I visited a firm that builds wall-mounted power outlets for workshops and building sites. It has its own back box, with seal and cable gland. It wants the front unit from us: a five-pin 32 A, 400 V CEE socket insert to IEC 60309-2, earth at 6 h, with a self-closing lid that lifts upward. It will take 50,000 a year.

**What it meets**
- Plug: shroud 63.4 mm outside and 55.6 mm inside, entering 45 mm. Four 6 mm pins and an 8 mm earth pin stand at 72° on a 30.3 mm circle. They end level, no further than the shroud. The key ridge at the bottom is 6 mm wide and 3 mm high; allow for 6.5 mm.
- Back box: takes a 62 mm collar with four uneven lugs, 65.6 mm across, and locks with a twist. Its ledges lie 1.7 to 5.3 mm behind a 73 mm seal face.
- Room with the lid shut: 85 mm wide, 110 mm high, 60 mm in front of the seal face and 30 mm behind. Mass up to 250 g.

**What it must do**
- Keep 5.5 mm clearance and 6.3 mm creepage between poles.
- Make earth at least 2 mm before the phases, and never let the earth pin touch a live contact.
- Hold a gauge pin 0.2 mm undersize against 5 N (earth 10 N), yet release the plug at 150 N or less.
- Take rigid copper cores of 2.5 to 10 mm², stripped 12 mm. The electrician wants to tighten all five from above without turning the unit.
- Lid: opens 100° or more with at most 10 N, shuts unaided, retains the plug, and survives 30 N at its lifting edge when fully open.
- IP44 in the box with the lid shut. Plastic near the contacts must be flame-retardant and keep its shape at 100 °C.

We have the usual wiring-accessory shop: presses, toolroom, moulding, turning and assembly. Outside suppliers cover castings, extrusions, springs, rubber, fasteners, plating and cut sheet.

The designer's answer:

## What the plug does to the socket

The plug sets the front, and its forces set the back. If all five contacts share the permitted 150 N equally, each sees 30 N, inward on plugging and outward on unplugging. The earth grips harder and sees more. The contacts therefore need a stop at both ends.

The lid's worst case is 30 N at its lifting edge against the open stop. With the lid shut, that edge lies 91 mm below the hinge axis, so a push square to the lid puts 30 × 91.3 = 2,740 N mm on the hinge.

## One body for barrel and contact carrier

A separate contact block screwed into an outer shell would be easier to mould. Its joint would add play between the pin holes and the barrel that guides the plug. The shroud has only (64.3 − 63.4) / 2 = 0.45 mm a side at the bottom of the ring gap, and the contacts can float only about 0.3 mm to find their pins. I make barrel, carrier, bayonet and hinge cheeks as one housing.

The ring gap is 45.2 mm deep. The carrier is 53.4 mm across at its foot, inside the 55.6 mm shroud. The keyway is 7 mm wide and reaches 38.6 mm from the axis; a 6.5 mm ridge needs 38.2 mm.

A solid carrier would weigh near 100 g after its bores, a large share of the 250 g. It is cored from behind instead, leaving a tube round each contact.

## Contacts that grip a small pin

Rolled strip is the obvious contact for volume. To give about 18 mm² round a 6 mm pin it must be about 0.85 mm thick, little more than one pitch of an M4 thread. It would need a separate terminal body and another joint in the current path.

I use one-piece brass sleeves, slit into four fingers. At the band groove the phase sleeve keeps 17.8 mm² after the slits: 32 / 17.8 = 1.8 A/mm².

Brass alone does not meet the gauge. The throat is bored to 5.95 mm and the gauge pin is 5.8 mm. A stainless spring band, 0.3 mm thick (earth 0.4 mm), closes the fingers further.

The earth sleeve stands 8 mm further forward than the others. The live holes are 7.3 mm at the face, so an 8 mm earth pin stops there, about 20 mm from live brass even with a rounded tip.

## Five screws from one side

Clamp screws facing straight outward would put the earth screw underneath. I turn all five toward the hinge side: earth straight up, the others 24° and 47° to either side. The terminals stand behind the collar's edge, so a driver passes over it.

The earth screw is reached down a channel in a grey rear insert. The channel must pass between two phase tails 9.0 mm apart. With 1 mm walls and a 6.7 mm opening it is 8.7 mm wide. A common 8 mm M4 pan head would not pass, so I buy M4 × 10 screws with 6.2 mm heads.

Each core enters a 4.5 mm blind bore, 12 mm deep. In the phase sleeves this bore lies 0.85 mm off centre, which leaves 3.0 mm of brass for the thread.

## A lid spring inside the hinge

Gravity could drop the lid but would not press its seal. A torsion coil fits inside the 13.4 mm knuckle, covered but not sealed. It has 1.4 mm wire, 8.4 mm mean diameter and about 15 turns.

Its rate is E d⁴ / (64 D n), about 1.68 N mm per degree with the legs counted. Wound 75° when shut, it gives 126 N mm; at the 152° stop, 383 N mm. The nominal wire stress there is 32 × 383 / (π × 1.4³) = 1,420 MPa, about two-thirds of the wire's strength. Wire of 1.6 mm leaves room for only some 13 turns and would reach about 1,850 MPa with the same winding. The light spring stays.

A 3 mm foam gasket must seal under that small force. The spring puts 126 / 45.3 = 2.8 N at the socket axis. I taper the rim to a land about 0.5 mm wide and 115 mm² in area, which gives 24 kPa. The skirt also overlaps the rim by 6 mm, or 4 mm under the arm.

## The hinge at its open stop

The arm meets the housing's bridge with an 8.8 mm lever about the hinge, so the stop force, leaving out the spring's relief, is 2,740 / 8.8 = 310 N. The arm's side walls are 3 mm, and the skirt thickens beside them.

A steel pin would need plating and a separate retainer. A moulded acetal pin snaps in with its own barbs. Its slit neck keeps about 16.8 mm², so half the stop force gives 155 / 16.8 = 9 MPa mean shear. A key in the left cheek sets the slit along the thrust, so the load does not squeeze the legs together.

## What 50,000 a year asks of each piece

Housing, lid and insert are injection moulded in flame-retardant PA6; ABS would soften near 100 °C. The housing's deep ring gap and contact tubes carry 0.6° of draft. The housing needs two axial cores and two side jaws, and its hinge bores lie along the jaws' travel. The lid needs side slides. The insert pulls straight. The pin's mould parts along its axis.

Sleeves are turned from free-cutting brass, then cross-drilled, tapped and slit. Bands are formed on a multi-slide, the spring is coiled from wire, and the gasket is die-cut. The terminal screws and two 3.5 × 13 mm thread-forming screws are bought.

## From loose contacts to a shut lid

1. Spring a band on to each sleeve and start its terminal screw.
2. Stand the housing on its mouth and drop in the five sleeves.
3. Fit the insert and drive its two screws.
4. Stick the gasket into the lid and slide in the spring.
5. Slide the lid between the cheeks; a ramp lifts the spring's leg on to its pad.
6. Push the hinge pin through until it snaps.

## Verdict against the brief

- **Plug fit:** met on the given sizes, with 45.2 mm of travel. Earth is at 6 h, in line with the keyway.
- **Back box:** met on the given diameters, with a 62 mm collar and lugs 65.6 mm across. Lengthwise it isn't shown: step and lugs leave 3.6 mm for ledges 5.3 − 1.7 = 3.6 mm thick. The lugs' place must be set from the box's tolerances.
- **Room:** met, at 75 mm wide, 98 mm high, 52 mm in front and 26 mm behind.
- **Mass:** met, at about 220 g.
- **Clearance and creepage:** met. The closest metal is the earth screw's head and a side sleeve: 14.4 − 3.1 − 4.4 = 6.9 mm. No surface path can be shorter.
- **Earth first:** met, by about 7.5 mm after end float. The earth pin cannot reach a live contact.
- **Gauge grip:** to be tested. I estimate 5.4 N, and 10.8 N at earth, so there is little margin.
- **Withdrawal:** to be tested. Estimated finger forces total 332 N. Friction of 0.25 gives 83 N, but 0.45 gives 149 N. The first sleeves must set the bands' curl.
- **Cores:** met. A solid 10 mm² core is 3.6 mm across and a stranded one about 4.1 mm. Insulation too thick for the 5.6 mm entry stops at the insert, which still leaves about 9.5 mm of core in the bore, past the screw. The screw runs to 0.2 mm from the bore's far wall, so it also reaches a 2.5 mm² core.
- **Screws from above:** met, with the outermost two sloping 47° from upright.
- **Lid opening and force:** met, at 152° and 383 / 91.3 = 4.2 N at the stop, where the spring is strongest.
- **Shutting unaided:** met by the spring, but only 1.4 N holds the tab when shut.
- **Plug retention:** to be tested. The hook comes to about 53 mm in front of the mouth, and its position needs checking on plugs. The hook's length must follow from that.
- **30 N on the open lid:** to be tested. The sharp corner between arm and skirt may yield locally. It needs a radius, sized from the stress there.
- **IP44:** to be tested in the box. The foam may be squeezed less than the 0.8 mm allowed for; a softer one would then be needed.
- **Heat and flame:** to be tested on moulded parts, together with the temperature rise at 32 A. The acetal hinge pin is not flame-retardant. It lies over 20 mm from the contacts, and the buyer must say whether that is far enough.
- **50,000 a year:** the processes suit it, though the sleeves need several set-ups. Machine time for 250,000 sleeves a year is still to be worked out.

The insert has no third screw near neutral. I estimate that 30 N bends it 0.5 mm there when dry and 1.2 mm when damp; this also needs a test. If the contact gives too much, a third screw must be added.

design.py (build123d, millimetres) builds the pieces and their assembly, and ends with product, the parts list, where each made piece names the folder of its shop programs. Its other words: bodies: what moves as one, the first standing still; joins: how the copies of a body hold; joints: a tree, each at 0 in the pose drawn; flexible: thin and springy; stops: copies that meet at the end of a range; springs: their two ends; order: each copy with the way it comes from, and how far; show: about six seconds of the product at work; stands: false if it is held, hung or bolted down; mounted: what a wall, door or bench holds; comes_out: pulls right out; part_of: the larger machine; yearly: how many are made in a year; spec: the ratings, loads, sizes and flows of such a product; tools: tool points with their payload.

FILE: design.py
"""CEE socket insert with spring lid: 32 A, 400 V, 3P+N+E, 6 h, IP44."""
from math import acos, atan2, cos, degrees, hypot, radians, sin, tan

from build123d import *


# Housing, lid and insert lie about the Y axis, y = 0 on the wiring face. Clock angles run from +Z toward +X.
DRAFT = 0.6
SLOPE = tan(radians(DRAFT))
WALL, SEAM_H = 2.0, 0.1

# Socket face to IEC 60309-2, 32 A, five poles
CONTACT_CIRCLE = 30.3
PHASE_PIN, EARTH_PIN = 6.0, 8.0
BORE_D, CARRIER_D, CARRIER_WALL = 64.3, 53.4, 1.6  # at the floor of the ring gap
MOUTH_Y, PLUG_DEPTH = 71.5, 45.2
FLOOR_Y = MOUTH_Y - PLUG_DEPTH
KEYWAY_W, KEYWAY_R, KEYWAY_ROUND, KEYWAY_WALL = 7.0, 38.6, 0.8, 2.6  # for a key 6 wide and up to 6.5 high

# Housing
BARREL_R = 35.9
RIM_R = 33.15  # barrel and keyway taper under the skirt to a sealing land 0.5 wide
SHOULDER_R, SHOULDER_Y, SHOULDER_END = 36.4, 24.3, 26.3
STEP_R, STEP_Y = 32.8, 22.6
COLLAR_R, COLLAR_Y = 31.0, 12.2
REBATE_R, REBATE_Y, COLLAR_BORE_R = 30.0, 15.8, 28.6
LUG_R, LUG_Y, LUG_L = 32.8, 14.0, 5.0  # bayonet to the back box
LUGS_X = [(1, -8.5, 12.0), (-1, -12.0, 8.5)]  # side, from x, to x
LUGS_Z = [(1, -20.0, 1.5), (-1, 12.5, 21.5)]  # side, from z, to z; uneven, so that the box fits one way
LABEL_Y, LABEL_L, LABEL_H, LABEL_DEEP = 33.5, 24.0, 31.0, 0.25
FIN_Y, FIN_R, FIN_T = 11.6, 26.7, 1.0
FLUTE_W, FLUTE_R, FLUTE_Y = 6.6, 17.5, 29.3  # cores the carrier in front of each screw boss
FIXING_R, FIXINGS = 20.5, [(0, 14.0), (144, 1.5)]  # clock angle, y under the screw's head
BOSS_D, PILOT_D, FIXING_L = 7.2, 2.8, 13.0

# Hinge
HINGE_Y, HINGE_Z = 48.6, 45.3
CHEEK_X, CHEEK_R, WINDOW_X = 19.6, 6.7, 14.1
BRIDGE_Z, WINDOW_Y, ROOT_BLEND = 40.0, 37.6, 1.2
HINGE_PIN_D, HINGE_NECK_D, HINGE_PLAY, RECESS_D, RECESS_X = 6.1, 5.3, 0.2, 7.6, 16.6
PIN_TIP_X = 19.0
PIN_SLIT_X, BARB_LAND, BARB_LEAD = 11.8, 0.5, 25.0
JOURNAL_D, JOURNAL_X, JOURNAL_CORE, GROOVE_R = 10.4, -10.6, 4.2, 3.2  # the pin's thick end is the lid's left bearing
THRUST_X = 13.9  # a ring on each end of the knuckle
SEAT_Z = 34.0  # pad under the spring's leg

# Lid
LID_R, LID_Y, SKIRT_Y, SKIRT_WALL, LID_ROUND = 37.6, 76.5, 65.5, 1.4, 0.5
HOOD_W, HOOD_R = 15.0, 42.0  # inside the skirt, over the keyway
NOTCH_X, NOTCH_Y, NOTCH_ROUND = 16.0, 67.5, 1.2
SWELL_R, SWELL_DROP, ARM_WALL = 36.8, 1.6, 3.0  # the skirt thickens inward toward the arm, which bends it at the open stop
ARM_X, KNUCKLE_R, RIB_W, RIB_FALL, DECK_Z = 13.7, 6.7, 4.5, 16.5, 36.2
ARM_Z = HINGE_Z - KNUCKLE_R - 0.3
LEG_GAP_X = -12.4  # the knuckle's left end behind its crest
TAB_R, TAB_W, TAB_Y, TAB_T = 46.0, 26.0, 66.2, 2.4
HOOK_R, HOOK_W, HOOK_ROOT, HOOK_TIP, HOOK_L = 31.2, 24.0, 3.2, 1.5, 16.5
GASKET_OD, GASKET_ID, GASKET_T, GASKET_SQUEEZE = 69.2, 63.0, 3.0, 0.8
GASKET_Y = MOUTH_Y + GASKET_T - GASKET_SQUEEZE

# Lid spring: 125 N mm on the shut lid, 380 N mm at the open stop
WIRE_D, COIL_R, COIL_PITCH, COILS = 1.4, 4.2, 1.43, 15
LEG_SLANT, LID_LEG, PRELOAD = 30.0, 13.5, 75.0
LEG_X, COIL_X, OPEN_ANGLE = -13.35, -9.8, 70.0  # an open part turn leads from the housing's leg past the journal
SPRING_ROOM_R, SPRING_ROOM_X = 5.05, 12.1
COIL_ANGLE = 360 * COILS - LEG_SLANT - OPEN_ANGLE
COIL_L = COIL_PITCH * COIL_ANGLE / 360
OPEN_PITCH = (COIL_X - LEG_X) * 360 / OPEN_ANGLE
HOUSING_LEG = (HINGE_Z - SEAT_Z - (COIL_R + WIRE_D / 2) * cos(radians(LEG_SLANT))) / sin(radians(LEG_SLANT))

# Rear insert
DISC_R, DISC_T = 26.4, 2.4
CHANNEL_W, CHANNEL_WALL, CHANNEL_DEEP, CHANNEL_END = 6.7, 1.0, 11.0, 12.7
CHANNEL_Z, WALLS_Z = -8.0, -4.0
BARRIER_AT, BARRIER_RISE, BARRIER_L, BARRIER_T = (3.1, -0.5), 27.0, 23.3, 1.8
RIM_RIB_R, RIM_RIB_T, RIM_RIB_FROM, RIM_RIB_TO = 25.3, 1.6, 138, 262  # stiffens the disc under earth and neutral
TOWER_D, TOWER_H, HEAD_ROOM_D, CLEAR_D = 10.4, 1.8, 7.7, 3.9
PAD_L, PAD_W, PAD_DEEP, PAD_OFF = 8.4, 4.8, 0.3, 7.3
POCKET_Y, POCKET_PLAY, POCKET_LEAD = 4.0, 0.2, 0.6  # a pocket centres each sleeve's tail on its wire entry

# Contacts
TAIL_Y, TAIL_L, END_FLOAT = 2.5, 15.0, 0.4
WIRE_BORE_D, WIRE_BORE_L, SCREW_AT = 4.5, 12.0, 4.0  # IEC 60309-1 pillar terminal, 2.5 to 10 mm2
SLIT_W, THROAT_L, FUNNEL = 0.6, 7.5, 0.5
BAND_W, BAND_AT, BAND_FLAT, BAND_CURL = 5.0, 1.8, 0.6, 320.0
SCREW_D, SCREW_PITCH, SCREW_L, SCREW_DOME = 4.0, 0.7, 10.0, 1.0  # M4 for 1.2 N m, with a rounded end
SCREW_GAP, SHUT_GAP = 1.0, 0.22  # under the screw as delivered, and when it has run down on to the empty bore
HEAD_D, HEAD_H, HEAD_ROUND, SLOT_DEEP = 6.2, 2.4, 1.1, 0.9
CROSS_D, CROSS_W, CROSS_DEEP, CROSS_FLANK = 4.6, 0.9, 2.2, 26.5  # ISO 4757 H2


class Contact:
    """Sizes of a sleeve and of its tube, from the plug's pin."""

    def __init__(self, pin, length, entry, bore_offset, band_t, band_preload):
        self.length, self.entry, self.wire_mouth = length, entry, entry + 0.6
        self.bore_offset = bore_offset  # away from the screw, to give it 3 mm of thread
        self.band_t, self.band_preload = band_t, band_preload  # the band closes the fingers on the IEC 60309-2 gauge, 0.2 under the pin
        self.tail, self.fingers, self.groove, self.nose = pin + 2.8, pin + 2.4, pin + 2.4 - 2 * band_t, pin + 1.4
        self.throat, self.relief, self.lip = pin - 0.05, pin + 0.2, pin + 0.8
        self.depth = TAIL_Y + length - FLOOR_Y + 1.5
        self.slit = self.depth - 1
        self.lip_y = TAIL_Y + length + END_FLOAT
        self.tube_bore, self.tube = pin + 4, pin + 6


PHASE = Contact(PHASE_PIN, length=46.0, entry=5.6, bore_offset=0.85, band_t=0.3, band_preload=20.0)
EARTH = Contact(EARTH_PIN, length=54.0, entry=6.6, bore_offset=0, band_t=0.4, band_preload=19.0)  # longer: makes first, breaks last


def clock(r, angle):
    """x and z at a clock angle."""
    return Vector(r * sin(radians(angle)), r * cos(radians(angle)))


def outward(angle):
    """The direction of a clock angle in space."""
    return Vector(0, 0, 1).rotate(Axis.Y, angle)


# Earth, L1, L2, L3, N: kind, place, and the clock angle that its screw faces
POLES = [(kind, clock(CONTACT_CIRCLE / 2, 180 - 72 * k), facing)
         for k, (kind, facing) in enumerate([(EARTH, 0), (PHASE, 47), (PHASE, 24), (PHASE, -24), (PHASE, -47)])]


def station(y):
    """The plane across the axis at y; it looks to the rear."""
    return Plane.XZ.offset(-y)


def drafted(outline, start, end, draft=DRAFT):
    """An outline drawn along the axis; it shrinks toward the end, or grows with a negative draft."""
    prisms = [Solid.extrude(station(start) * face, (0, end - start, 0)) for face in outline.faces()]
    neutral = Plane((0, start, 0), z_dir=(0, end - start, 0))
    return [prism.draft(prism.faces().filter_by(Axis.Y, reverse=True), neutral, draft) for prism in prisms]


def peg(at, d, start, end, draft=DRAFT):
    """A round boss or core pin along the axis, d across at its start."""
    plane = Plane((at.X, start, at.Y), z_dir=(0, end - start, 0))
    return Solid.make_cone(d / 2, d / 2 - abs(end - start) * tan(radians(draft)), abs(end - start), plane)


def seam(start, end, across):
    """The fine ridge where two parts of the mould meet."""
    way = Vector(end) - Vector(start)
    with BuildPart() as ridge:
        with BuildSketch(Pos(Z=-2 * SEAM_H) * Location(Plane(start, x_dir=across, z_dir=way))):
            RegularPolygon(3 * SEAM_H, 4)
        extrude(amount=way.length)
    return ridge.part


def tangent_slope(y, z, r):
    """Rise in degrees of the line from (y, z) behind the hinge over a circle about it."""
    return degrees(atan2(HINGE_Z - z, HINGE_Y - y)) + 90 - degrees(acos(r / hypot(HINGE_Y - y, HINGE_Z - z)))


def off_hinge(r, angle):
    """y and z at a distance from the hinge; the angle runs from +Y toward +Z."""
    return HINGE_Y + r * cos(radians(angle)), HINGE_Z + r * sin(radians(angle))


BRIDGE_RISE = tangent_slope(SHOULDER_END, BRIDGE_Z, CHEEK_R)
WINDOW_Z = BRIDGE_Z + (WINDOW_Y - SHOULDER_END) * tan(radians(BRIDGE_RISE))
LID_OPEN = 180 + RIB_FALL - tangent_slope(WINDOW_Y, 2 * HINGE_Z - WINDOW_Z, KNUCKLE_R)
PIN_TURN = LID_OPEN - RIB_FALL - 90  # the slit is keyed along the open stop's thrust, not left at any angle
AXIS = Vector(0, 0)


def lobe(width, r, corner):
    """A rounded tongue that reaches down to r below the axis."""
    with BuildSketch() as outline, Locations((0, -r)):
        RectangleRounded(width, 16, corner, align=(Align.CENTER, Align.MIN))
    return outline.sketch


def keyway(grow):
    """The keyway's outline, widened by grow."""
    return lobe(KEYWAY_W + 2 * grow, KEYWAY_R + grow, KEYWAY_ROUND + grow)


def keyed(r, tongue):
    """A circle with a tongue at the bottom."""
    with BuildSketch() as outline:
        Circle(r)
        add(tongue)
    return outline.sketch


def hinge_pocket(front):
    """The room between the cheeks and under the bridge, open to the front."""
    rear, foot = SHOULDER_END + WALL, 28.0
    # Bridge, window and hollow cheeks, each from y, half width and top at its two ends
    rooms = [[(rear, WINDOW_X, BRIDGE_Z - 1.2), (WINDOW_Y, WINDOW_X, WINDOW_Z - 2.5)],
             [(WINDOW_Y, WINDOW_X, 55.0), (front, WINDOW_X, 56.0)],
             [(rear + 1.5, CHEEK_X - 2.6, BRIDGE_Z - 1.6), (front, CHEEK_X - 2.6, BRIDGE_Z - 1.1)]]
    with BuildPart() as pocket:
        for room in rooms:
            for y, half, top in room:
                with BuildSketch(station(y)), Locations((0, foot)):
                    Rectangle(2 * (half + (y - WINDOW_Y) * SLOPE), top - foot, align=(Align.CENTER, Align.MIN))
            loft()
    return pocket.part


def journal_groove(play):
    """It lets the spring's wire by, and a key of the left cheek stands in it."""
    with BuildSketch() as groove:
        with Locations(Rot(Z=LEG_SLANT - 90) * Pos(play, 0)):
            Polygon(AXIS, (GROOVE_R, 0), (GROOVE_R, -JOURNAL_D), (JOURNAL_D, 0), clock(JOURNAL_D, 85 - OPEN_ANGLE), align=None)
        Circle(GROOVE_R + play, mode=Mode.SUBTRACT)
    return groove.sketch


def hinge_block():
    """Cheeks and bridge, drafted both ways from the seam and blended into the barrel."""
    with BuildPart() as block:
        for x in (0, CHEEK_X):
            less = x * SLOPE
            r = CHEEK_R - less
            with BuildSketch(Plane.YZ.offset(x)):
                with BuildLine():
                    corner = (SHOULDER_END + less, BRIDGE_Z - less * tan(radians(45 - BRIDGE_RISE / 2)))
                    Polyline(off_hinge(r, 90 + BRIDGE_RISE), corner, (corner[0], 29), (HINGE_Y + r, 29), off_hinge(r, 0))
                    CenterArc((HINGE_Y, HINGE_Z), r, 0, 90 + BRIDGE_RISE)
                make_face()
        loft(ruled=True)
        fillet(block.faces().sort_by(Axis.X)[-1].edges().sort_by(Axis.Z)[1:], 0.6)
        mirror(about=Plane.YZ)
        add(peg(AXIS, 2 * BARREL_R - 0.1, SHOULDER_Y + 0.2, SKIRT_Y), rotation=(0, 90, 0))
        fillet(block.edges(Select.NEW), ROOT_BLEND)
        add(seam((0, SHOULDER_END + 0.2, BRIDGE_Z + 0.1), (0, WINDOW_Y + 0.2, WINDOW_Z + 0.1), (1, 0, 0)))
        with Locations(Plane.YZ.offset(CHEEK_X) * Pos(HINGE_Y, HINGE_Z)):
            CounterBoreHole((HINGE_NECK_D + HINGE_PLAY) / 2, RECESS_D / 2, CHEEK_X - RECESS_X)
        with BuildSketch(Plane.YZ.offset(-RECESS_X)), Locations((HINGE_Y, HINGE_Z)):
            Circle((JOURNAL_D + HINGE_PLAY) / 2)
        extrude(amount=RECESS_X - CHEEK_X, mode=Mode.SUBTRACT)
        with BuildSketch(Plane.YZ), Locations((HINGE_Y, HINGE_Z)):
            Circle((JOURNAL_D + HINGE_PLAY) / 2)
            add(journal_groove(HINGE_PLAY / 2), mode=Mode.SUBTRACT)
        extrude(amount=-RECESS_X, mode=Mode.SUBTRACT)
        add(hinge_pocket(MOUTH_Y), mode=Mode.SUBTRACT)
        fillet([block.edges().sort_by_distance((x, WINDOW_Y, WINDOW_Z - 1))[0] for x in (WINDOW_X, -WINDOW_X)], 0.8)
        with BuildSketch(Plane.YZ.offset(LEG_X)):  # the spring's leg rides up a ramp on to its pad
            Polygon((SHOULDER_END + 1, 31), (HINGE_Y + 6, 31), (WINDOW_Y + 3, SEAT_Z), (SHOULDER_END + 1, SEAT_Z + 0.15), align=None)
        extrude(amount=2, both=True)
    return block.part


def flutes(grow):
    """Outlines of the two grooves along the carrier, widened by grow."""
    with BuildSketch() as outline:
        for angle, _ in FIXINGS:
            with Locations(Rot(Z=-angle) * Pos(0, FLUTE_R - grow)):
                RectangleRounded(FLUTE_W + 2 * grow, 14, 1.5, align=(Align.CENTER, Align.MIN))
    return outline.sketch


def make_housing():
    face_y, tube_y = MOUTH_Y - WALL, POCKET_Y + 0.1
    with BuildPart() as lugs:
        with BuildSketch(station(LUG_Y)):
            for side, a, b in LUGS_X:
                with Locations(((a + b) / 2, side * COLLAR_R)):
                    Rectangle(b - a, 20)
            for side, a, b in LUGS_Z:
                with Locations((side * COLLAR_R, (a + b) / 2)):
                    Rectangle(20, b - a)
        extrude(amount=-LUG_L)
        with BuildSketch(), Locations((LUG_R, LUG_Y)):
            RectangleRounded(LUG_R - REBATE_R - 0.2, LUG_L, 0.5, align=(Align.MAX, Align.MIN))
        revolve(axis=Axis.Y, mode=Mode.INTERSECT)
    with BuildPart() as label:
        with BuildSketch(Plane.YZ), Locations((LABEL_Y + LABEL_L / 2, 0)):
            RectangleRounded(LABEL_L, LABEL_H, 0.8)
        extrude(amount=LID_R)
        add(peg(AXIS, 2 * (BARREL_R - LABEL_DEEP), SHOULDER_END, MOUTH_Y), mode=Mode.SUBTRACT)
    with BuildPart() as bulge:  # over the keyway
        for y, grow in [(SHOULDER_Y + 0.5, KEYWAY_WALL), (SKIRT_Y, KEYWAY_WALL - 0.45), (MOUTH_Y, RIM_R - BORE_D / 2)]:
            with BuildSketch(station(y)):
                add(keyway(grow))
        loft(ruled=True)
    with BuildPart() as carrier:
        add(peg(AXIS, CARRIER_D, FLOOR_Y, MOUTH_Y))
        fillet(carrier.edges().sort_by(Axis.Y)[-1], 1.2)
        add(drafted(flutes(0), FLUTE_Y, MOUTH_Y, -DRAFT), mode=Mode.SUBTRACT)
    with BuildPart() as hollow:
        add(peg(AXIS, CARRIER_D - 2 * CARRIER_WALL, SHOULDER_Y, face_y))
        add(drafted(flutes(WALL), FLUTE_Y - WALL, face_y, -DRAFT), mode=Mode.SUBTRACT)

    with BuildPart() as housing:
        with BuildSketch() as wall:  # collar, step, shoulder and barrel
            Polygon((0, SHOULDER_Y), (COLLAR_BORE_R - 0.2, SHOULDER_Y), (COLLAR_BORE_R, REBATE_Y), (REBATE_R - 0.1, REBATE_Y),
                    (REBATE_R, COLLAR_Y), (COLLAR_R, COLLAR_Y), (COLLAR_R, STEP_Y), (STEP_R, STEP_Y), (STEP_R, SHOULDER_Y),
                    (SHOULDER_R, SHOULDER_Y), (SHOULDER_R, SHOULDER_END), (BARREL_R, SHOULDER_END + 0.5),
                    (BARREL_R - (SKIRT_Y - SHOULDER_END) * SLOPE, SKIRT_Y), (RIM_R, MOUTH_Y), (0, MOUTH_Y), align=None)
            rounded = [(STEP_R, STEP_Y), (SHOULDER_R, SHOULDER_Y), (COLLAR_R, COLLAR_Y), (COLLAR_R, STEP_Y),
                       (COLLAR_BORE_R, REBATE_Y), (COLLAR_BORE_R, SHOULDER_Y)]
            fillet([wall.vertices().sort_by_distance(corner)[0] for corner in rounded], 0.4)
        revolve(axis=Axis.Y)
        add([lugs.part, hinge_block(), bulge.part])
        add(label.part, mode=Mode.SUBTRACT)
        add(drafted(keyed(BORE_D / 2, keyway(0)), FLOOR_Y, MOUTH_Y, -DRAFT), mode=Mode.SUBTRACT)
        add(carrier.part)
        add(hollow.part, mode=Mode.SUBTRACT)

        for kind, at, facing in POLES:  # a tube for each sleeve, braced by a fin except at the earth
            add(peg(at, kind.tube, tube_y, face_y, -DRAFT))
            if kind is PHASE:
                along = at.dot(clock(1, facing))
                reach = (FIN_R**2 - at.length**2 + along**2) ** 0.5 - along
                with BuildSketch(mode=Mode.PRIVATE) as fin, Locations(Pos(at) * Rot(Z=-facing)):
                    Rectangle(FIN_T, reach, align=(Align.CENTER, Align.MIN))
                add(drafted(fin.sketch, FIN_Y, SHOULDER_Y, -DRAFT))
                add(drafted(fin.sketch, FIN_Y, face_y, -DRAFT)[0] & peg(AXIS, CARRIER_D - CARRIER_WALL, SHOULDER_Y, face_y))
        for angle, seat in FIXINGS:
            add(peg(clock(FIXING_R, angle), BOSS_D, seat + WALL, FLUTE_Y - WALL, -DRAFT))
            add(peg(clock(FIXING_R, angle), PILOT_D, seat + WALL, FLUTE_Y - 1.5), mode=Mode.SUBTRACT)
        for kind, at, facing in POLES:  # stepped bore with its lip, and the slot for the screw
            add(peg(at, kind.tube_bore, tube_y, kind.lip_y), mode=Mode.SUBTRACT)
            add(peg(at, kind.lip, kind.lip_y, MOUTH_Y, -DRAFT), mode=Mode.SUBTRACT)  # a live hole stops the earth pin at the face
            with BuildSketch(Plane((at.X, TAIL_Y, at.Y), x_dir=(0, 1, 0), z_dir=outward(facing))):
                Trapezoid(SCREW_D + 0.6, SCREW_AT + SCREW_D / 2 + 2 * END_FLOAT, 89, rotation=-90, align=(Align.CENTER, Align.MIN))
            extrude(amount=kind.tube / 2 + 0.5, mode=Mode.SUBTRACT)
        with BuildSketch(mode=Mode.PRIVATE) as gap, Locations((0, WALLS_Z)):  # room for the insert's channel
            Rectangle(CHANNEL_W + 2 * CHANNEL_WALL + 0.5, DISC_R, align=(Align.CENTER, Align.MIN))
        add(drafted(gap.sketch, TAIL_Y, CHANNEL_END + 0.2), mode=Mode.SUBTRACT)
    return housing.part


def knuckle_room():
    """The room for coil and journal, a wedge whose floor carries the spring's leg, and the pin's bore; open to the left."""
    ledge = -COIL_R - WIRE_D / 2
    roof, end = ledge + WIRE_D + 0.3, LID_LEG + 0.5
    with BuildPart() as room:
        with BuildSketch(Plane.YZ.offset(SPRING_ROOM_X)), Locations((HINGE_Y, HINGE_Z)):
            Circle(SPRING_ROOM_R)
            Polygon((0, ledge), (end, ledge), (end, roof), (6.8, 0.5), (6.2, roof), (0, roof), align=None)
        extrude(amount=-SPRING_ROOM_X - WINDOW_X)
        draft(room.faces().filter_by(Axis.X, reverse=True), Plane.YZ.offset(SPRING_ROOM_X), DRAFT)
        # The other leg leaves by this gap, whose lower end keeps it wound until the lid is fitted
        with Locations(Pos(LEG_GAP_X, HINGE_Y + 1.2, HINGE_Z) * Rot(X=6)):
            Box(4, 2 * KNUCKLE_R, 2 * KNUCKLE_R + 2, align=(Align.MAX, Align.MAX, Align.CENTER))
        with BuildSketch(Plane.XY.offset(HINGE_Z)), Locations((0, HINGE_Y)):
            r = (HINGE_PIN_D + HINGE_PLAY) / 2
            Polygon((SPRING_ROOM_X, 0), (THRUST_X, 0), (THRUST_X, r), (SPRING_ROOM_X + 0.2, r), (SPRING_ROOM_X, r + 0.2), align=None)
        revolve(axis=Axis((0, HINGE_Y, HINGE_Z), (1, 0, 0)))
    return room.part


def lid_arm():
    """Knuckle, deck and two ribs."""
    crest = off_hinge(KNUCKLE_R, 90 - RIB_FALL)
    nose = LID_Y - 0.8, crest[1] - (LID_Y - 0.8 - crest[0]) * tan(radians(RIB_FALL))
    with BuildPart() as arm:
        with BuildSketch(Plane.YZ) as side:
            with BuildLine():
                Polyline(off_hinge(KNUCKLE_R, 270), (NOTCH_Y, ARM_Z), (NOTCH_Y, 33), (LID_Y - 0.2, 33), nose, crest)
                CenterArc((HINGE_Y, HINGE_Z), KNUCKLE_R, 90 - RIB_FALL, 180 + RIB_FALL)
            make_face()
            fillet(side.vertices().sort_by_distance(nose)[0], 2.0)
        extrude(amount=ARM_X, both=True)
        with BuildSketch(Plane((0, *crest), x_dir=(1, 0, 0), z_dir=(0, crest[0] - LID_Y, crest[1] - DECK_Z))):
            half = ARM_X - RIB_W
            trough = Polygon((-half, 0), (half, 0), (half + 0.6, 20), (-half - 0.6, 20), align=None)
            fillet(trough.vertices().group_by(Axis.Y)[0], 1.2)
        extrude(amount=-40, mode=Mode.SUBTRACT)
        fillet([arm.edges().sort_by_distance((x, nose[0], nose[1]))[0] for x in (half, -half)], 0.9)
        outer = arm.edges().filter_by(lambda e: abs(e.center().X) > ARM_X - 0.01)
        fillet(outer.filter_by(lambda e: e.center().Z > HINGE_Z - 3 or e.center().Y > nose[0] - 1), 0.9)
    return arm.part


def arm_step(side):
    """Behind the skirt each side of the arm steps in a little."""
    return Pos(side * ARM_X, NOTCH_Y - 0.7, HINGE_Z) * Box(0.3, 30, 16, align=(Align.CENTER, Align.MAX, Align.CENTER), mode=Mode.PRIVATE)


def skirt_room():
    """The inside of the cap, and the notch in its skirt under the arm."""
    outline = keyed(LID_R - SKIRT_WALL, lobe(HOOD_W, HOOD_R, 2))
    with BuildPart() as room:
        add(drafted(outline, SKIRT_Y, GASKET_Y, 3))
        with BuildSketch(Plane.XY.offset(-SWELL_DROP)):  # the swell follows the rim's taper and clears the gasket
            Polygon((SWELL_R, NOTCH_Y), (LID_R + SWELL_DROP, NOTCH_Y), (LID_R + SWELL_DROP, GASKET_Y),
                    (SWELL_R - 0.5, GASKET_Y), (SWELL_R - 0.4, NOTCH_Y + 1), align=None)
        revolve(axis=Axis((0, 0, -SWELL_DROP), (0, -1, 0)), revolution_arc=180, mode=Mode.SUBTRACT)
        with BuildSketch(Plane.XY.offset(ARM_Z - 0.2)), Locations((0, NOTCH_Y)):
            RectangleRounded(2 * NOTCH_X, 4, NOTCH_ROUND, align=(Align.CENTER, Align.MAX))
        extrude(amount=-10)
        with BuildSketch(Plane.YZ):  # hollow under the deck
            Polygon((NOTCH_Y, 30), (GASKET_Y, 30), (GASKET_Y, DECK_Z - 0.8), (NOTCH_Y + 2, ARM_Z - 0.3), (NOTCH_Y, ARM_Z - 0.2), align=None)
        extrude(amount=ARM_X - ARM_WALL, both=True)
    return room.part


def lid_hook():
    """It stands out past the skirt and drops behind the plug's lug; its taper lets it swing clear of the carrier."""
    root, tip = LID_Y - WALL, LID_Y - WALL - HOOK_L
    with BuildPart() as hook:
        with BuildSketch():
            Polygon((HOOK_R, root), (HOOK_R - HOOK_ROOT, root), (HOOK_R - HOOK_TIP, tip), (HOOK_R - HOOK_L * SLOPE, tip), align=None)
        revolve(axis=Axis.Y)
        add(drafted(lobe(HOOK_W, LID_R, 1), root, tip, 1.5), mode=Mode.INTERSECT)
    return hook.part


def make_lid():
    with BuildPart() as lid:
        add(peg(AXIS, 2 * LID_R, SKIRT_Y, LID_Y, 1.2))
        fillet(lid.edges().filter_by(GeomType.CIRCLE), LID_ROUND)
        with Locations((0, LID_Y, DECK_Z - 1)):  # the deck runs out through the cap's rim
            Box(2 * (ARM_X - WALL), 6, 4, align=(Align.CENTER, Align.CENTER, Align.MIN), mode=Mode.SUBTRACT)
        add(lid_arm())
        add(drafted(lobe(HOOD_W + 3.4, HOOD_R + 1.7, 3.5), TAB_Y, LID_Y - 0.7, 1.2))
        add(drafted(lobe(TAB_W, TAB_R, 4), TAB_Y, TAB_Y + TAB_T, 1.5))
        add([arm_step(1), arm_step(-1)], mode=Mode.SUBTRACT)
        for side, r in [(1, KNUCKLE_R - 1.5), (-1, KNUCKLE_R - 0.2)]:
            with BuildSketch(Plane.YZ.offset(side * THRUST_X)), Locations((HINGE_Y, HINGE_Z)):
                Circle(r)
            extrude(amount=-side)
        add(seam((-ARM_X, HINGE_Y, HINGE_Z + KNUCKLE_R), (ARM_X - 1, HINGE_Y, HINGE_Z + KNUCKLE_R), (0, 1, 0)))
        add([skirt_room(), knuckle_room()], mode=Mode.SUBTRACT)
        add(lid_hook())
    return lid.part


def make_insert():
    with BuildPart() as insert:
        add(peg(AXIS, 2 * DISC_R, DISC_T, 0, 2))
        fillet(insert.edges().sort_by(Axis.Y)[0], 0.6)
        for kind, at, _ in POLES:
            add(peg(at, kind.tube, DISC_T, POCKET_Y))
            add(peg(at, kind.tail + POCKET_PLAY, DISC_T, POCKET_Y, -DRAFT), mode=Mode.SUBTRACT)
            add(peg(at, kind.tail + POCKET_PLAY, POCKET_Y - POCKET_LEAD, POCKET_Y, -45), mode=Mode.SUBTRACT)
        with BuildSketch(mode=Mode.PRIVATE) as walls:
            with Locations((0, WALLS_Z)):  # channel for the driver, down to the earth screw
                Rectangle(CHANNEL_W + 2 * CHANNEL_WALL, DISC_R - 0.4 - WALLS_Z, align=(Align.CENTER, Align.MIN))
            for side in (1, -1):  # barriers between the side poles
                with Locations(Pos(side * BARRIER_AT[0], BARRIER_AT[1]) * Rot(Z=side * (BARRIER_RISE - 90))):
                    RectangleRounded(BARRIER_T, BARRIER_L, 0.4, align=(Align.CENTER, Align.MIN))
        with BuildSketch(mode=Mode.PRIVATE) as ribs:
            Circle(RIM_RIB_R + RIM_RIB_T / 2)
            Circle(RIM_RIB_R - RIM_RIB_T / 2, mode=Mode.SUBTRACT)
            Polygon(AXIS, *(clock(2 * DISC_R, a) for a in (RIM_RIB_TO, 200, RIM_RIB_FROM)), align=None, mode=Mode.INTERSECT)
            with Locations(Rot(Z=144) * Pos(0.8, RIM_RIB_R)):  # the barrier between neutral and earth ties rim to channel
                Rectangle(RIM_RIB_T, 21.5, align=(Align.CENTER, Align.MAX))
        for outline in (walls, ribs):
            add(drafted(outline.sketch, DISC_T, CHANNEL_END))
        leading = [insert.edges().sort_by_distance((at.X, CHANNEL_END, at.Y))[0] for _, at, _ in POLES[2:4]]
        fillet(leading, POCKET_LEAD)  # the channel slips in between the tails of L2 and L3
        (deep, deep_seat), (shallow, shallow_seat) = [(clock(FIXING_R, angle), seat) for angle, seat in FIXINGS]
        add(peg(deep, TOWER_D, DISC_T, deep_seat + WALL))
        add(peg(shallow, TOWER_D - 1, DISC_T, shallow_seat + WALL))
        add(peg(shallow, TOWER_D, 0, -TOWER_H, 5))
        rims = insert.edges().filter_by(GeomType.CIRCLE).filter_by(lambda e: e.center().Y < 0.01 and e.radius < TOWER_D)
        fillet(rims, 0.5)
        with BuildSketch(mode=Mode.PRIVATE) as channel, Locations((0, CHANNEL_Z)):
            Rectangle(CHANNEL_W, 2 * DISC_R, align=(Align.CENTER, Align.MIN))
        add(drafted(channel.sketch, 0, CHANNEL_DEEP), mode=Mode.SUBTRACT)
        for angle, seat in FIXINGS:
            add(peg(clock(FIXING_R, angle), HEAD_ROOM_D, -TOWER_H, seat), mode=Mode.SUBTRACT)
            add(peg(clock(FIXING_R, angle), CLEAR_D, seat, seat + WALL), mode=Mode.SUBTRACT)
        for kind, at, facing in POLES:  # wire entry and marking field
            entry = at - clock(kind.bore_offset, facing)
            with Locations(station(0) * Pos(entry)):
                CounterSinkHole(kind.entry / 2, kind.entry / 2 + 0.4, DISC_T, 90)
            with BuildSketch(station(0)), Locations(entry + clock(PAD_OFF if kind is PHASE else -PAD_OFF, facing)):
                RectangleRounded(PAD_L, PAD_W, 0.8, rotation=-facing)
            extrude(amount=-PAD_DEEP, mode=Mode.SUBTRACT)
    return insert.part


def sleeve_outline(kind):
    """Radius and z outside a sleeve, from its mouth to its tail."""
    tail, fingers, groove, top = kind.tail / 2, kind.fingers / 2, kind.groove / 2, kind.length
    band = top - BAND_AT
    return [(kind.nose / 2, top), (fingers, top - 0.9), (fingers, band + 0.6), (groove, band), (groove, band - BAND_W - 0.4),
            (fingers, band - BAND_W - 0.4), (fingers, TAIL_L + 1), (tail, TAIL_L), (tail, 0)]


def sleeve_bore(kind):
    """Radius and z inside a sleeve, from its mouth: funnel, throat and relief."""
    throat, relief, top = kind.throat / 2, kind.relief / 2, kind.length
    return [(throat + FUNNEL, top), (throat, top - 2 * FUNNEL), (throat, top - THROAT_L), (relief, top - THROAT_L - 1.5),
            (relief, top - kind.depth), (relief - 0.35, top - kind.depth - 0.6)]


def make_sleeve(kind):
    """Along z from its tail; the screw faces +x."""
    bore = sleeve_bore(kind)
    point = tan(radians(20))  # drill point of 140 degrees
    with BuildPart() as sleeve:
        with BuildSketch(Plane.XZ):
            r, z = bore[-1]
            Polygon((0, 0), *sleeve_outline(kind)[::-1], *bore, (r, z - 0.5), (0, z - 0.5 - r * point), align=None)
        revolve()
        with BuildSketch(Plane.XZ), Locations((-kind.bore_offset, 0)):
            r = WIRE_BORE_D / 2
            Polygon((0, 0), (kind.wire_mouth / 2, 0), (r, kind.wire_mouth / 2 - r), (r, WIRE_BORE_L),
                    (0, WIRE_BORE_L + r * tan(radians(31))), align=None)
        revolve(axis=Axis((-kind.bore_offset, 0, 0), (0, 0, 1)), mode=Mode.SUBTRACT)
        with BuildSketch(Plane.YZ.offset(-kind.bore_offset)), Locations((0, SCREW_AT)):
            Circle(SCREW_D / 2)
        extrude(amount=kind.tail, mode=Mode.SUBTRACT)
        with BuildSketch(Plane.XY.offset(kind.length)):
            Rectangle(kind.tail, SLIT_W)
            Rectangle(SLIT_W, kind.tail)
        extrude(amount=-kind.slit, mode=Mode.SUBTRACT)
    return sleeve.part


def make_phase_sleeve():
    return make_sleeve(PHASE)


def make_earth_sleeve():
    return make_sleeve(EARTH)


def make_band(kind):
    """An open ring of spring strip; it is curled tighter than it sits."""
    r = kind.groove / 2
    with BuildPart() as band:
        with BuildSketch(Plane.XZ), Locations((r, 0)):
            Rectangle(kind.band_t, BAND_W, align=Align.MIN)
        revolve(revolution_arc=BAND_CURL)
        with Locations(Pos(r, -BAND_FLAT), Rot(Z=BAND_CURL) * Pos(r, 0)):
            Box(kind.band_t, BAND_FLAT, BAND_W, align=Align.MIN)
    return band.part


def make_phase_band():
    return make_band(PHASE)


def make_earth_band():
    return make_band(EARTH)


def cross_recess():
    """Four wings on a cone, round a tapered square; it hangs from z = 0."""
    with BuildPart() as recess:
        with BuildSketch():
            Rectangle(HEAD_D, CROSS_W)
            Rectangle(CROSS_W, HEAD_D)
        extrude(amount=-CROSS_DEEP)
        with BuildSketch():
            Circle(CROSS_D / 2)
        extrude(amount=-CROSS_DEEP, taper=CROSS_FLANK, mode=Mode.INTERSECT)
        with BuildSketch():
            RegularPolygon(1.7, 4)
        extrude(amount=-CROSS_DEEP, taper=12)
    return recess.part


def make_terminal_screw():
    with BuildPart() as screw:
        with BuildSketch(Plane.XZ):
            with BuildLine():
                shank_end = (SCREW_D / 2, SCREW_DOME - SCREW_L)
                Polyline(shank_end, (SCREW_D / 2, 0), (HEAD_D / 2, 0), (HEAD_D / 2, HEAD_H), (0, HEAD_H), (0, -SCREW_L))
                TangentArc((0, -SCREW_L), shank_end, tangent=(1, 0))
            make_face()
        revolve()
        fillet(screw.edges().sort_by(Axis.Z)[-1], HEAD_ROUND)
        with Locations((0, 0, HEAD_H)):
            add(cross_recess(), mode=Mode.SUBTRACT)
            Box(CROSS_W, 2 * HEAD_D, 2 * SLOT_DEEP, mode=Mode.SUBTRACT)
    return screw.part


def make_fixing_screw():
    """Pan head tapping screw 3.5 x 13."""
    with BuildPart() as screw:
        with BuildSketch(Plane.XZ):
            Polygon((0, -FIXING_L), (0.35, -FIXING_L), (1.75, 2.8 - FIXING_L), (1.75, 0),
                    (3.3, 0), (3.3, 1.7), (2.25, 2.9), (0, 2.9), align=None)
        revolve()
        with BuildSketch(Plane.XY.offset(2.9)):
            Rectangle(4, 1)
            Rectangle(1, 4)
        extrude(amount=-1.6, mode=Mode.SUBTRACT)
    return screw.part


def pin_slit():
    """It opens toward the tip, where the legs close most."""
    with BuildPart() as slit:
        with BuildSketch(Plane.XZ) as vee:
            Polygon((PIN_SLIT_X, -0.4), (PIN_TIP_X, -0.75), (PIN_TIP_X, 0.75), (PIN_SLIT_X, 0.4), align=None)
            fillet(vee.vertices().group_by(Axis.X)[0], 0.35)
        extrude(amount=HINGE_PIN_D, both=True)
    return slit.part


def pin_core():
    """The hollow in the pin's thick end."""
    end = -RECESS_X - HINGE_PLAY - WALL
    return Solid.make_cone(JOURNAL_CORE / 2, JOURNAL_CORE / 2 - 0.1, JOURNAL_X - WALL - end, Plane.YZ.offset(end))


def make_hinge_pin():
    """Along x: head and journal on the left, two barbed legs on the right; the slit lies along y."""
    r, neck, grip = HINGE_PIN_D / 2, HINGE_NECK_D / 2, RECESS_X + HINGE_PLAY
    with BuildPart() as pin:
        with BuildSketch() as shank:
            Polygon((-grip - WALL, 0), (grip, 0), (grip, neck), (THRUST_X, neck), (THRUST_X, r), (JOURNAL_X, r),
                    (JOURNAL_X, JOURNAL_D / 2), (-grip - WALL, JOURNAL_D / 2), align=None)
            chamfer(shank.vertices().group_by(Axis.Y)[-1], 0.2)
        revolve(axis=Axis.X)
        with BuildSketch(Plane.YZ):
            add(journal_groove(0), rotation=-PIN_TURN)
        extrude(amount=-grip, mode=Mode.SUBTRACT)
        with BuildSketch(Plane.YZ.offset(grip)):  # the barbs stand out only the way that the legs give
            SlotOverall(HINGE_PIN_D, HINGE_NECK_D, rotation=90)
        extrude(amount=BARB_LAND)
        extrude(pin.faces().sort_by(Axis.X)[-1], amount=PIN_TIP_X - grip - BARB_LAND, taper=BARB_LEAD)
        add([pin_slit(), pin_core()], mode=Mode.SUBTRACT)
        for side in (1, -1):  # flutes core the shank to an I-beam
            with BuildSketch(Plane.XY.offset(side * 1.2)), Locations((0.5, 0)):
                SlotOverall(20, 1.2)
            extrude(amount=side * r, mode=Mode.SUBTRACT)
    return pin.part


def spring_path():
    """About the x axis: the housing's leg, the open part turn, the coil, the lid's leg."""
    start = Plane.YZ.offset(LEG_X) * Rot(Z=LEG_SLANT - 90)
    lead = start * Edge.make_helix(OPEN_PITCH, COIL_X - LEG_X, COIL_R)
    coil = start * Pos(Z=COIL_X - LEG_X) * Rot(Z=OPEN_ANGLE) * Edge.make_helix(COIL_PITCH, COIL_L, COIL_R)
    return [start * Edge.make_line((COIL_R, -HOUSING_LEG), (COIL_R, 0)), lead, coil, Edge.make_line(coil @ 1, coil @ 1 + Vector(0, LID_LEG))]


def make_lid_spring():
    with BuildPart() as spring:
        for edge in spring_path():
            with BuildSketch(Plane(edge @ 0, z_dir=(0, (edge % 0).Y, (edge % 0).Z))):
                Circle(WIRE_D / 2)
            sweep(path=edge, is_frenet=True)
    return spring.part


def make_gasket():
    with BuildPart() as gasket:
        with BuildSketch():
            add(keyed(GASKET_OD / 2, keyway(KEYWAY_WALL)))
            Circle(GASKET_ID / 2, mode=Mode.SUBTRACT)
        extrude(amount=GASKET_T)
    return gasket.part


def screw_range(kind):
    """Degrees of a terminal screw, from the floor of the bore to the end of its thread."""
    out = (WIRE_BORE_D + kind.tail) / 2 + kind.bore_offset - SCREW_DOME
    return [round(360 * (opening - SCREW_GAP) / SCREW_PITCH) for opening in (SHUT_GAP, out)]


if __name__ == "__main__":
    axis = Location((0, 0, TAB_R))
    hinge = axis * Pos(0, HINGE_Y, HINGE_Z)
    seats = [axis * Pos(at.X, TAIL_Y, at.Y) * Rot(Y=facing - 90) * Rot(X=-90) for _, at, facing in POLES]
    band_z = lambda kind: Pos(Z=kind.length - BAND_AT - BAND_W - 0.1)
    head_at = lambda kind: Pos(SCREW_L + SCREW_GAP - WIRE_BORE_D / 2 - kind.bore_offset, 0, SCREW_AT) * Rot(Y=90)
    sleeve, band, screw, fixing = make_phase_sleeve(), make_phase_band(), make_terminal_screw(), make_fixing_screw()
    assembly = Compound(children=[
        axis * make_housing(),  # Housing-1
        axis * make_insert(),  # Insert-1
        axis * make_lid(),  # Lid-1
        axis * Location(station(GASKET_Y)) * make_gasket(),  # Gasket-1
        hinge * Rot(X=PIN_TURN) * make_hinge_pin(),  # Hinge pin-1
        hinge * make_lid_spring(),  # Lid spring-1
        seats[0] * make_earth_sleeve(),  # Earth sleeve-1
        seats[0] * band_z(EARTH) * make_earth_band(),  # Earth band-1
        *[seat * sleeve for seat in seats[1:]],  # Phase sleeve
        *[seat * band_z(PHASE) * band for seat in seats[1:]],  # Phase band
        *[seat * head_at(kind) * screw for seat, (kind, _, _) in zip(seats, POLES)],  # Terminal screw
        *[axis * Location(station(y)) * Pos(clock(FIXING_R, angle)) * fixing for angle, y in FIXINGS],  # Fixing screw
    ])

HINGE = Vector(0, HINGE_Y, TAB_R + HINGE_Z)
SLEEVES = ["Earth sleeve-1", *[f"Phase sleeve-{n}" for n in range(1, 5)]]
BANDS = [name.replace("sleeve", "band") for name in SLEEVES]
TERMINALS = [f"terminal {pole}" for pole in ("PE", "L1", "L2", "L3", "N")]
RED, GREY = "#c9252f plastic", "#aeb0b2 plastic"
tapped = lambda kind: [{"male": False, "d": SCREW_D, "pitch": SCREW_PITCH, "from": [kind.tail / 2, 0, SCREW_AT],
                        "to": [WIRE_BORE_D / 2 - kind.bore_offset, 0, SCREW_AT]}]

product = {
    "name": "CEE socket insert 32 A 3P+N+E 400 V with spring lid",
    "yearly": 50000,
    "part_of": "surface-mounted CEE socket outlet",
    "stands": False,
    "mounted": ["Housing-1"],  # by its bayonet in the back box, which is another product
    "pieces": {
        "Housing": {"folder": "housing", "material": "PA6 V0", "finish": RED},
        "Insert": {"folder": "insert", "material": "PA6 V0", "finish": GREY},
        "Lid": {"folder": "lid", "material": "PA6 V0", "finish": RED},
        "Gasket": {"folder": "gasket", "material": "foam", "finish": "black rubber"},  # closed-cell EPDM, 15 kPa at 25 %
        "Hinge pin": {"folder": "hinge_pin", "material": "acetal (POM)", "finish": "#8c8d90 plastic"},
        "Lid spring": {"folder": "lid_spring", "material": "spring steel", "finish": "zinc steel", "flexible": True},  # wire EN 10270-1 DH
        "Earth sleeve": {"folder": "earth_sleeve", "material": "brass C360", "finish": "brass", "threads": tapped(EARTH)},
        "Phase sleeve": {"folder": "phase_sleeve", "material": "brass C360", "finish": "brass", "threads": tapped(PHASE)},
        "Earth band": {"folder": "earth_band", "material": "stainless spring steel 301", "finish": "stainless steel", "flexible": True},
        "Phase band": {"folder": "phase_band", "material": "stainless spring steel 301", "finish": "stainless steel", "flexible": True},
        "Terminal screw": {"bought": "terminal screw M4x10, small pan head, slot and H2 recess", "material": "steel", "finish": "nickel", "grams": 1.3,
                           "threads": [{"male": True, "d": SCREW_D, "pitch": SCREW_PITCH, "from": [0, 0, 0], "to": [0, 0, SCREW_DOME - SCREW_L]}]},
        "Fixing screw": {"bought": "TAPPING 3.5x13", "finish": "blackened steel"},
    },
    "bodies": {"housing": ["Housing-1"], "lid": ["Lid-1", "Gasket-1"],
               **{name: [f"Terminal screw-{n}"] for n, name in enumerate(TERMINALS, 1)}},
    "joins": [["Hinge pin-1", "Housing-1", "snap"], ["Gasket-1", "Lid-1", "glue"],  # the gasket is self-adhesive
              *[[band, sleeve, "snap"] for band, sleeve in zip(BANDS, SLEEVES)]],
    "joints": [{"name": "lid", "type": "hinge", "on": "housing", "moves": "lid", "at": HINGE, "axis": [1, 0, 0], "range": [0, LID_OPEN]},
               *[{"name": name, "type": "screw", "on": "housing", "moves": name, "at": [at.X, TAIL_Y + SCREW_AT, TAB_R + at.Y],
                  "axis": outward(facing), "pitch": SCREW_PITCH, "range": screw_range(kind), "comes_out": True}
                 for name, (kind, at, facing) in zip(TERMINALS, POLES)]],
    "stops": [{"joint": "lid", "at": 0, "between": ["Gasket-1", "Housing-1"]},
              {"joint": "lid", "at": LID_OPEN, "between": ["Lid-1", "Housing-1"]},
              *[{"joint": name, "at": screw_range(kind)[0], "between": [f"Terminal screw-{n}", sleeve]}
                for n, (name, sleeve, (kind, _, _)) in enumerate(zip(TERMINALS, SLEEVES, POLES), 1)]],
    "springs": [{"copy": "Lid spring-1", "from": ["housing", HINGE + spring_path()[0] @ 0], "to": ["lid", HINGE + spring_path()[-1] @ 1]}],
    "order": [
        {"put": ["Housing-1"]},
        *[step for n, (sleeve, band, (_, _, facing)) in enumerate(zip(SLEEVES, BANDS, POLES), 1) for step in (
            {"group": f"contact {n}", "steps": [
                {"put": [sleeve]},
                {"put": [band], "from": [0, 1, 0], "travel": 10},
                {"put": [f"Terminal screw-{n}"], "from": outward(facing), "travel": 10}]},
            {"put": [f"@contact {n}"], "from": [0, -1, 0], "travel": 60})],
        {"put": ["Insert-1"], "from": [0, -1, 0], "travel": 25},
        {"put": ["Fixing screw-1", "Fixing screw-2"], "from": [0, -1, 0], "travel": 30},
        {"group": "lid", "steps": [
            {"put": ["Lid-1"]},
            {"put": ["Gasket-1"], "from": [0, -1, 0], "travel": 40},
            {"put": ["Lid spring-1"], "from": [-1, 0, 0], "travel": 45}]},
        {"put": ["@lid"], "from": [0, 1, 0], "travel": 45},  # the ramp winds the spring's last few degrees
        {"put": ["Hinge pin-1"], "from": [-1, 0, 0], "travel": 45},
    ],
    "show": [{"move": dict.fromkeys(TERMINALS, 1080), "seconds": 1.2}, {"move": dict.fromkeys(TERMINALS, 0), "seconds": 1.2},
             {"move": {"lid": 120}, "seconds": 2.4}, {"move": {"lid": 0}, "seconds": 1.2}],
    # The fault current holds behind a 32 A fuse, and IP44 only in the back box with its seal
    "spec": {"mates": [["Housing-1", "CEE 32 5 socket", [0, MOUTH_Y, TAB_R], [0, 1, 0]]],
             "volts": 400, "amps": 32, "hz": 50, "ka": 10, "bil_kv": 6,
             "watts_lost": 2, "cooling": "AN", "ip": 44, "grams": 220,
             "loads": [{"on": sleeve, "newtons": 30, "way": [0, -1, 0]} for sleeve in SLEEVES] + [{"joint": "lid", "newtons": 30}],
             "swap": {"pull": [0, 1, 0], "grip": "Housing-1", "release": "bayonet", "live": False, "tools": True}},
}
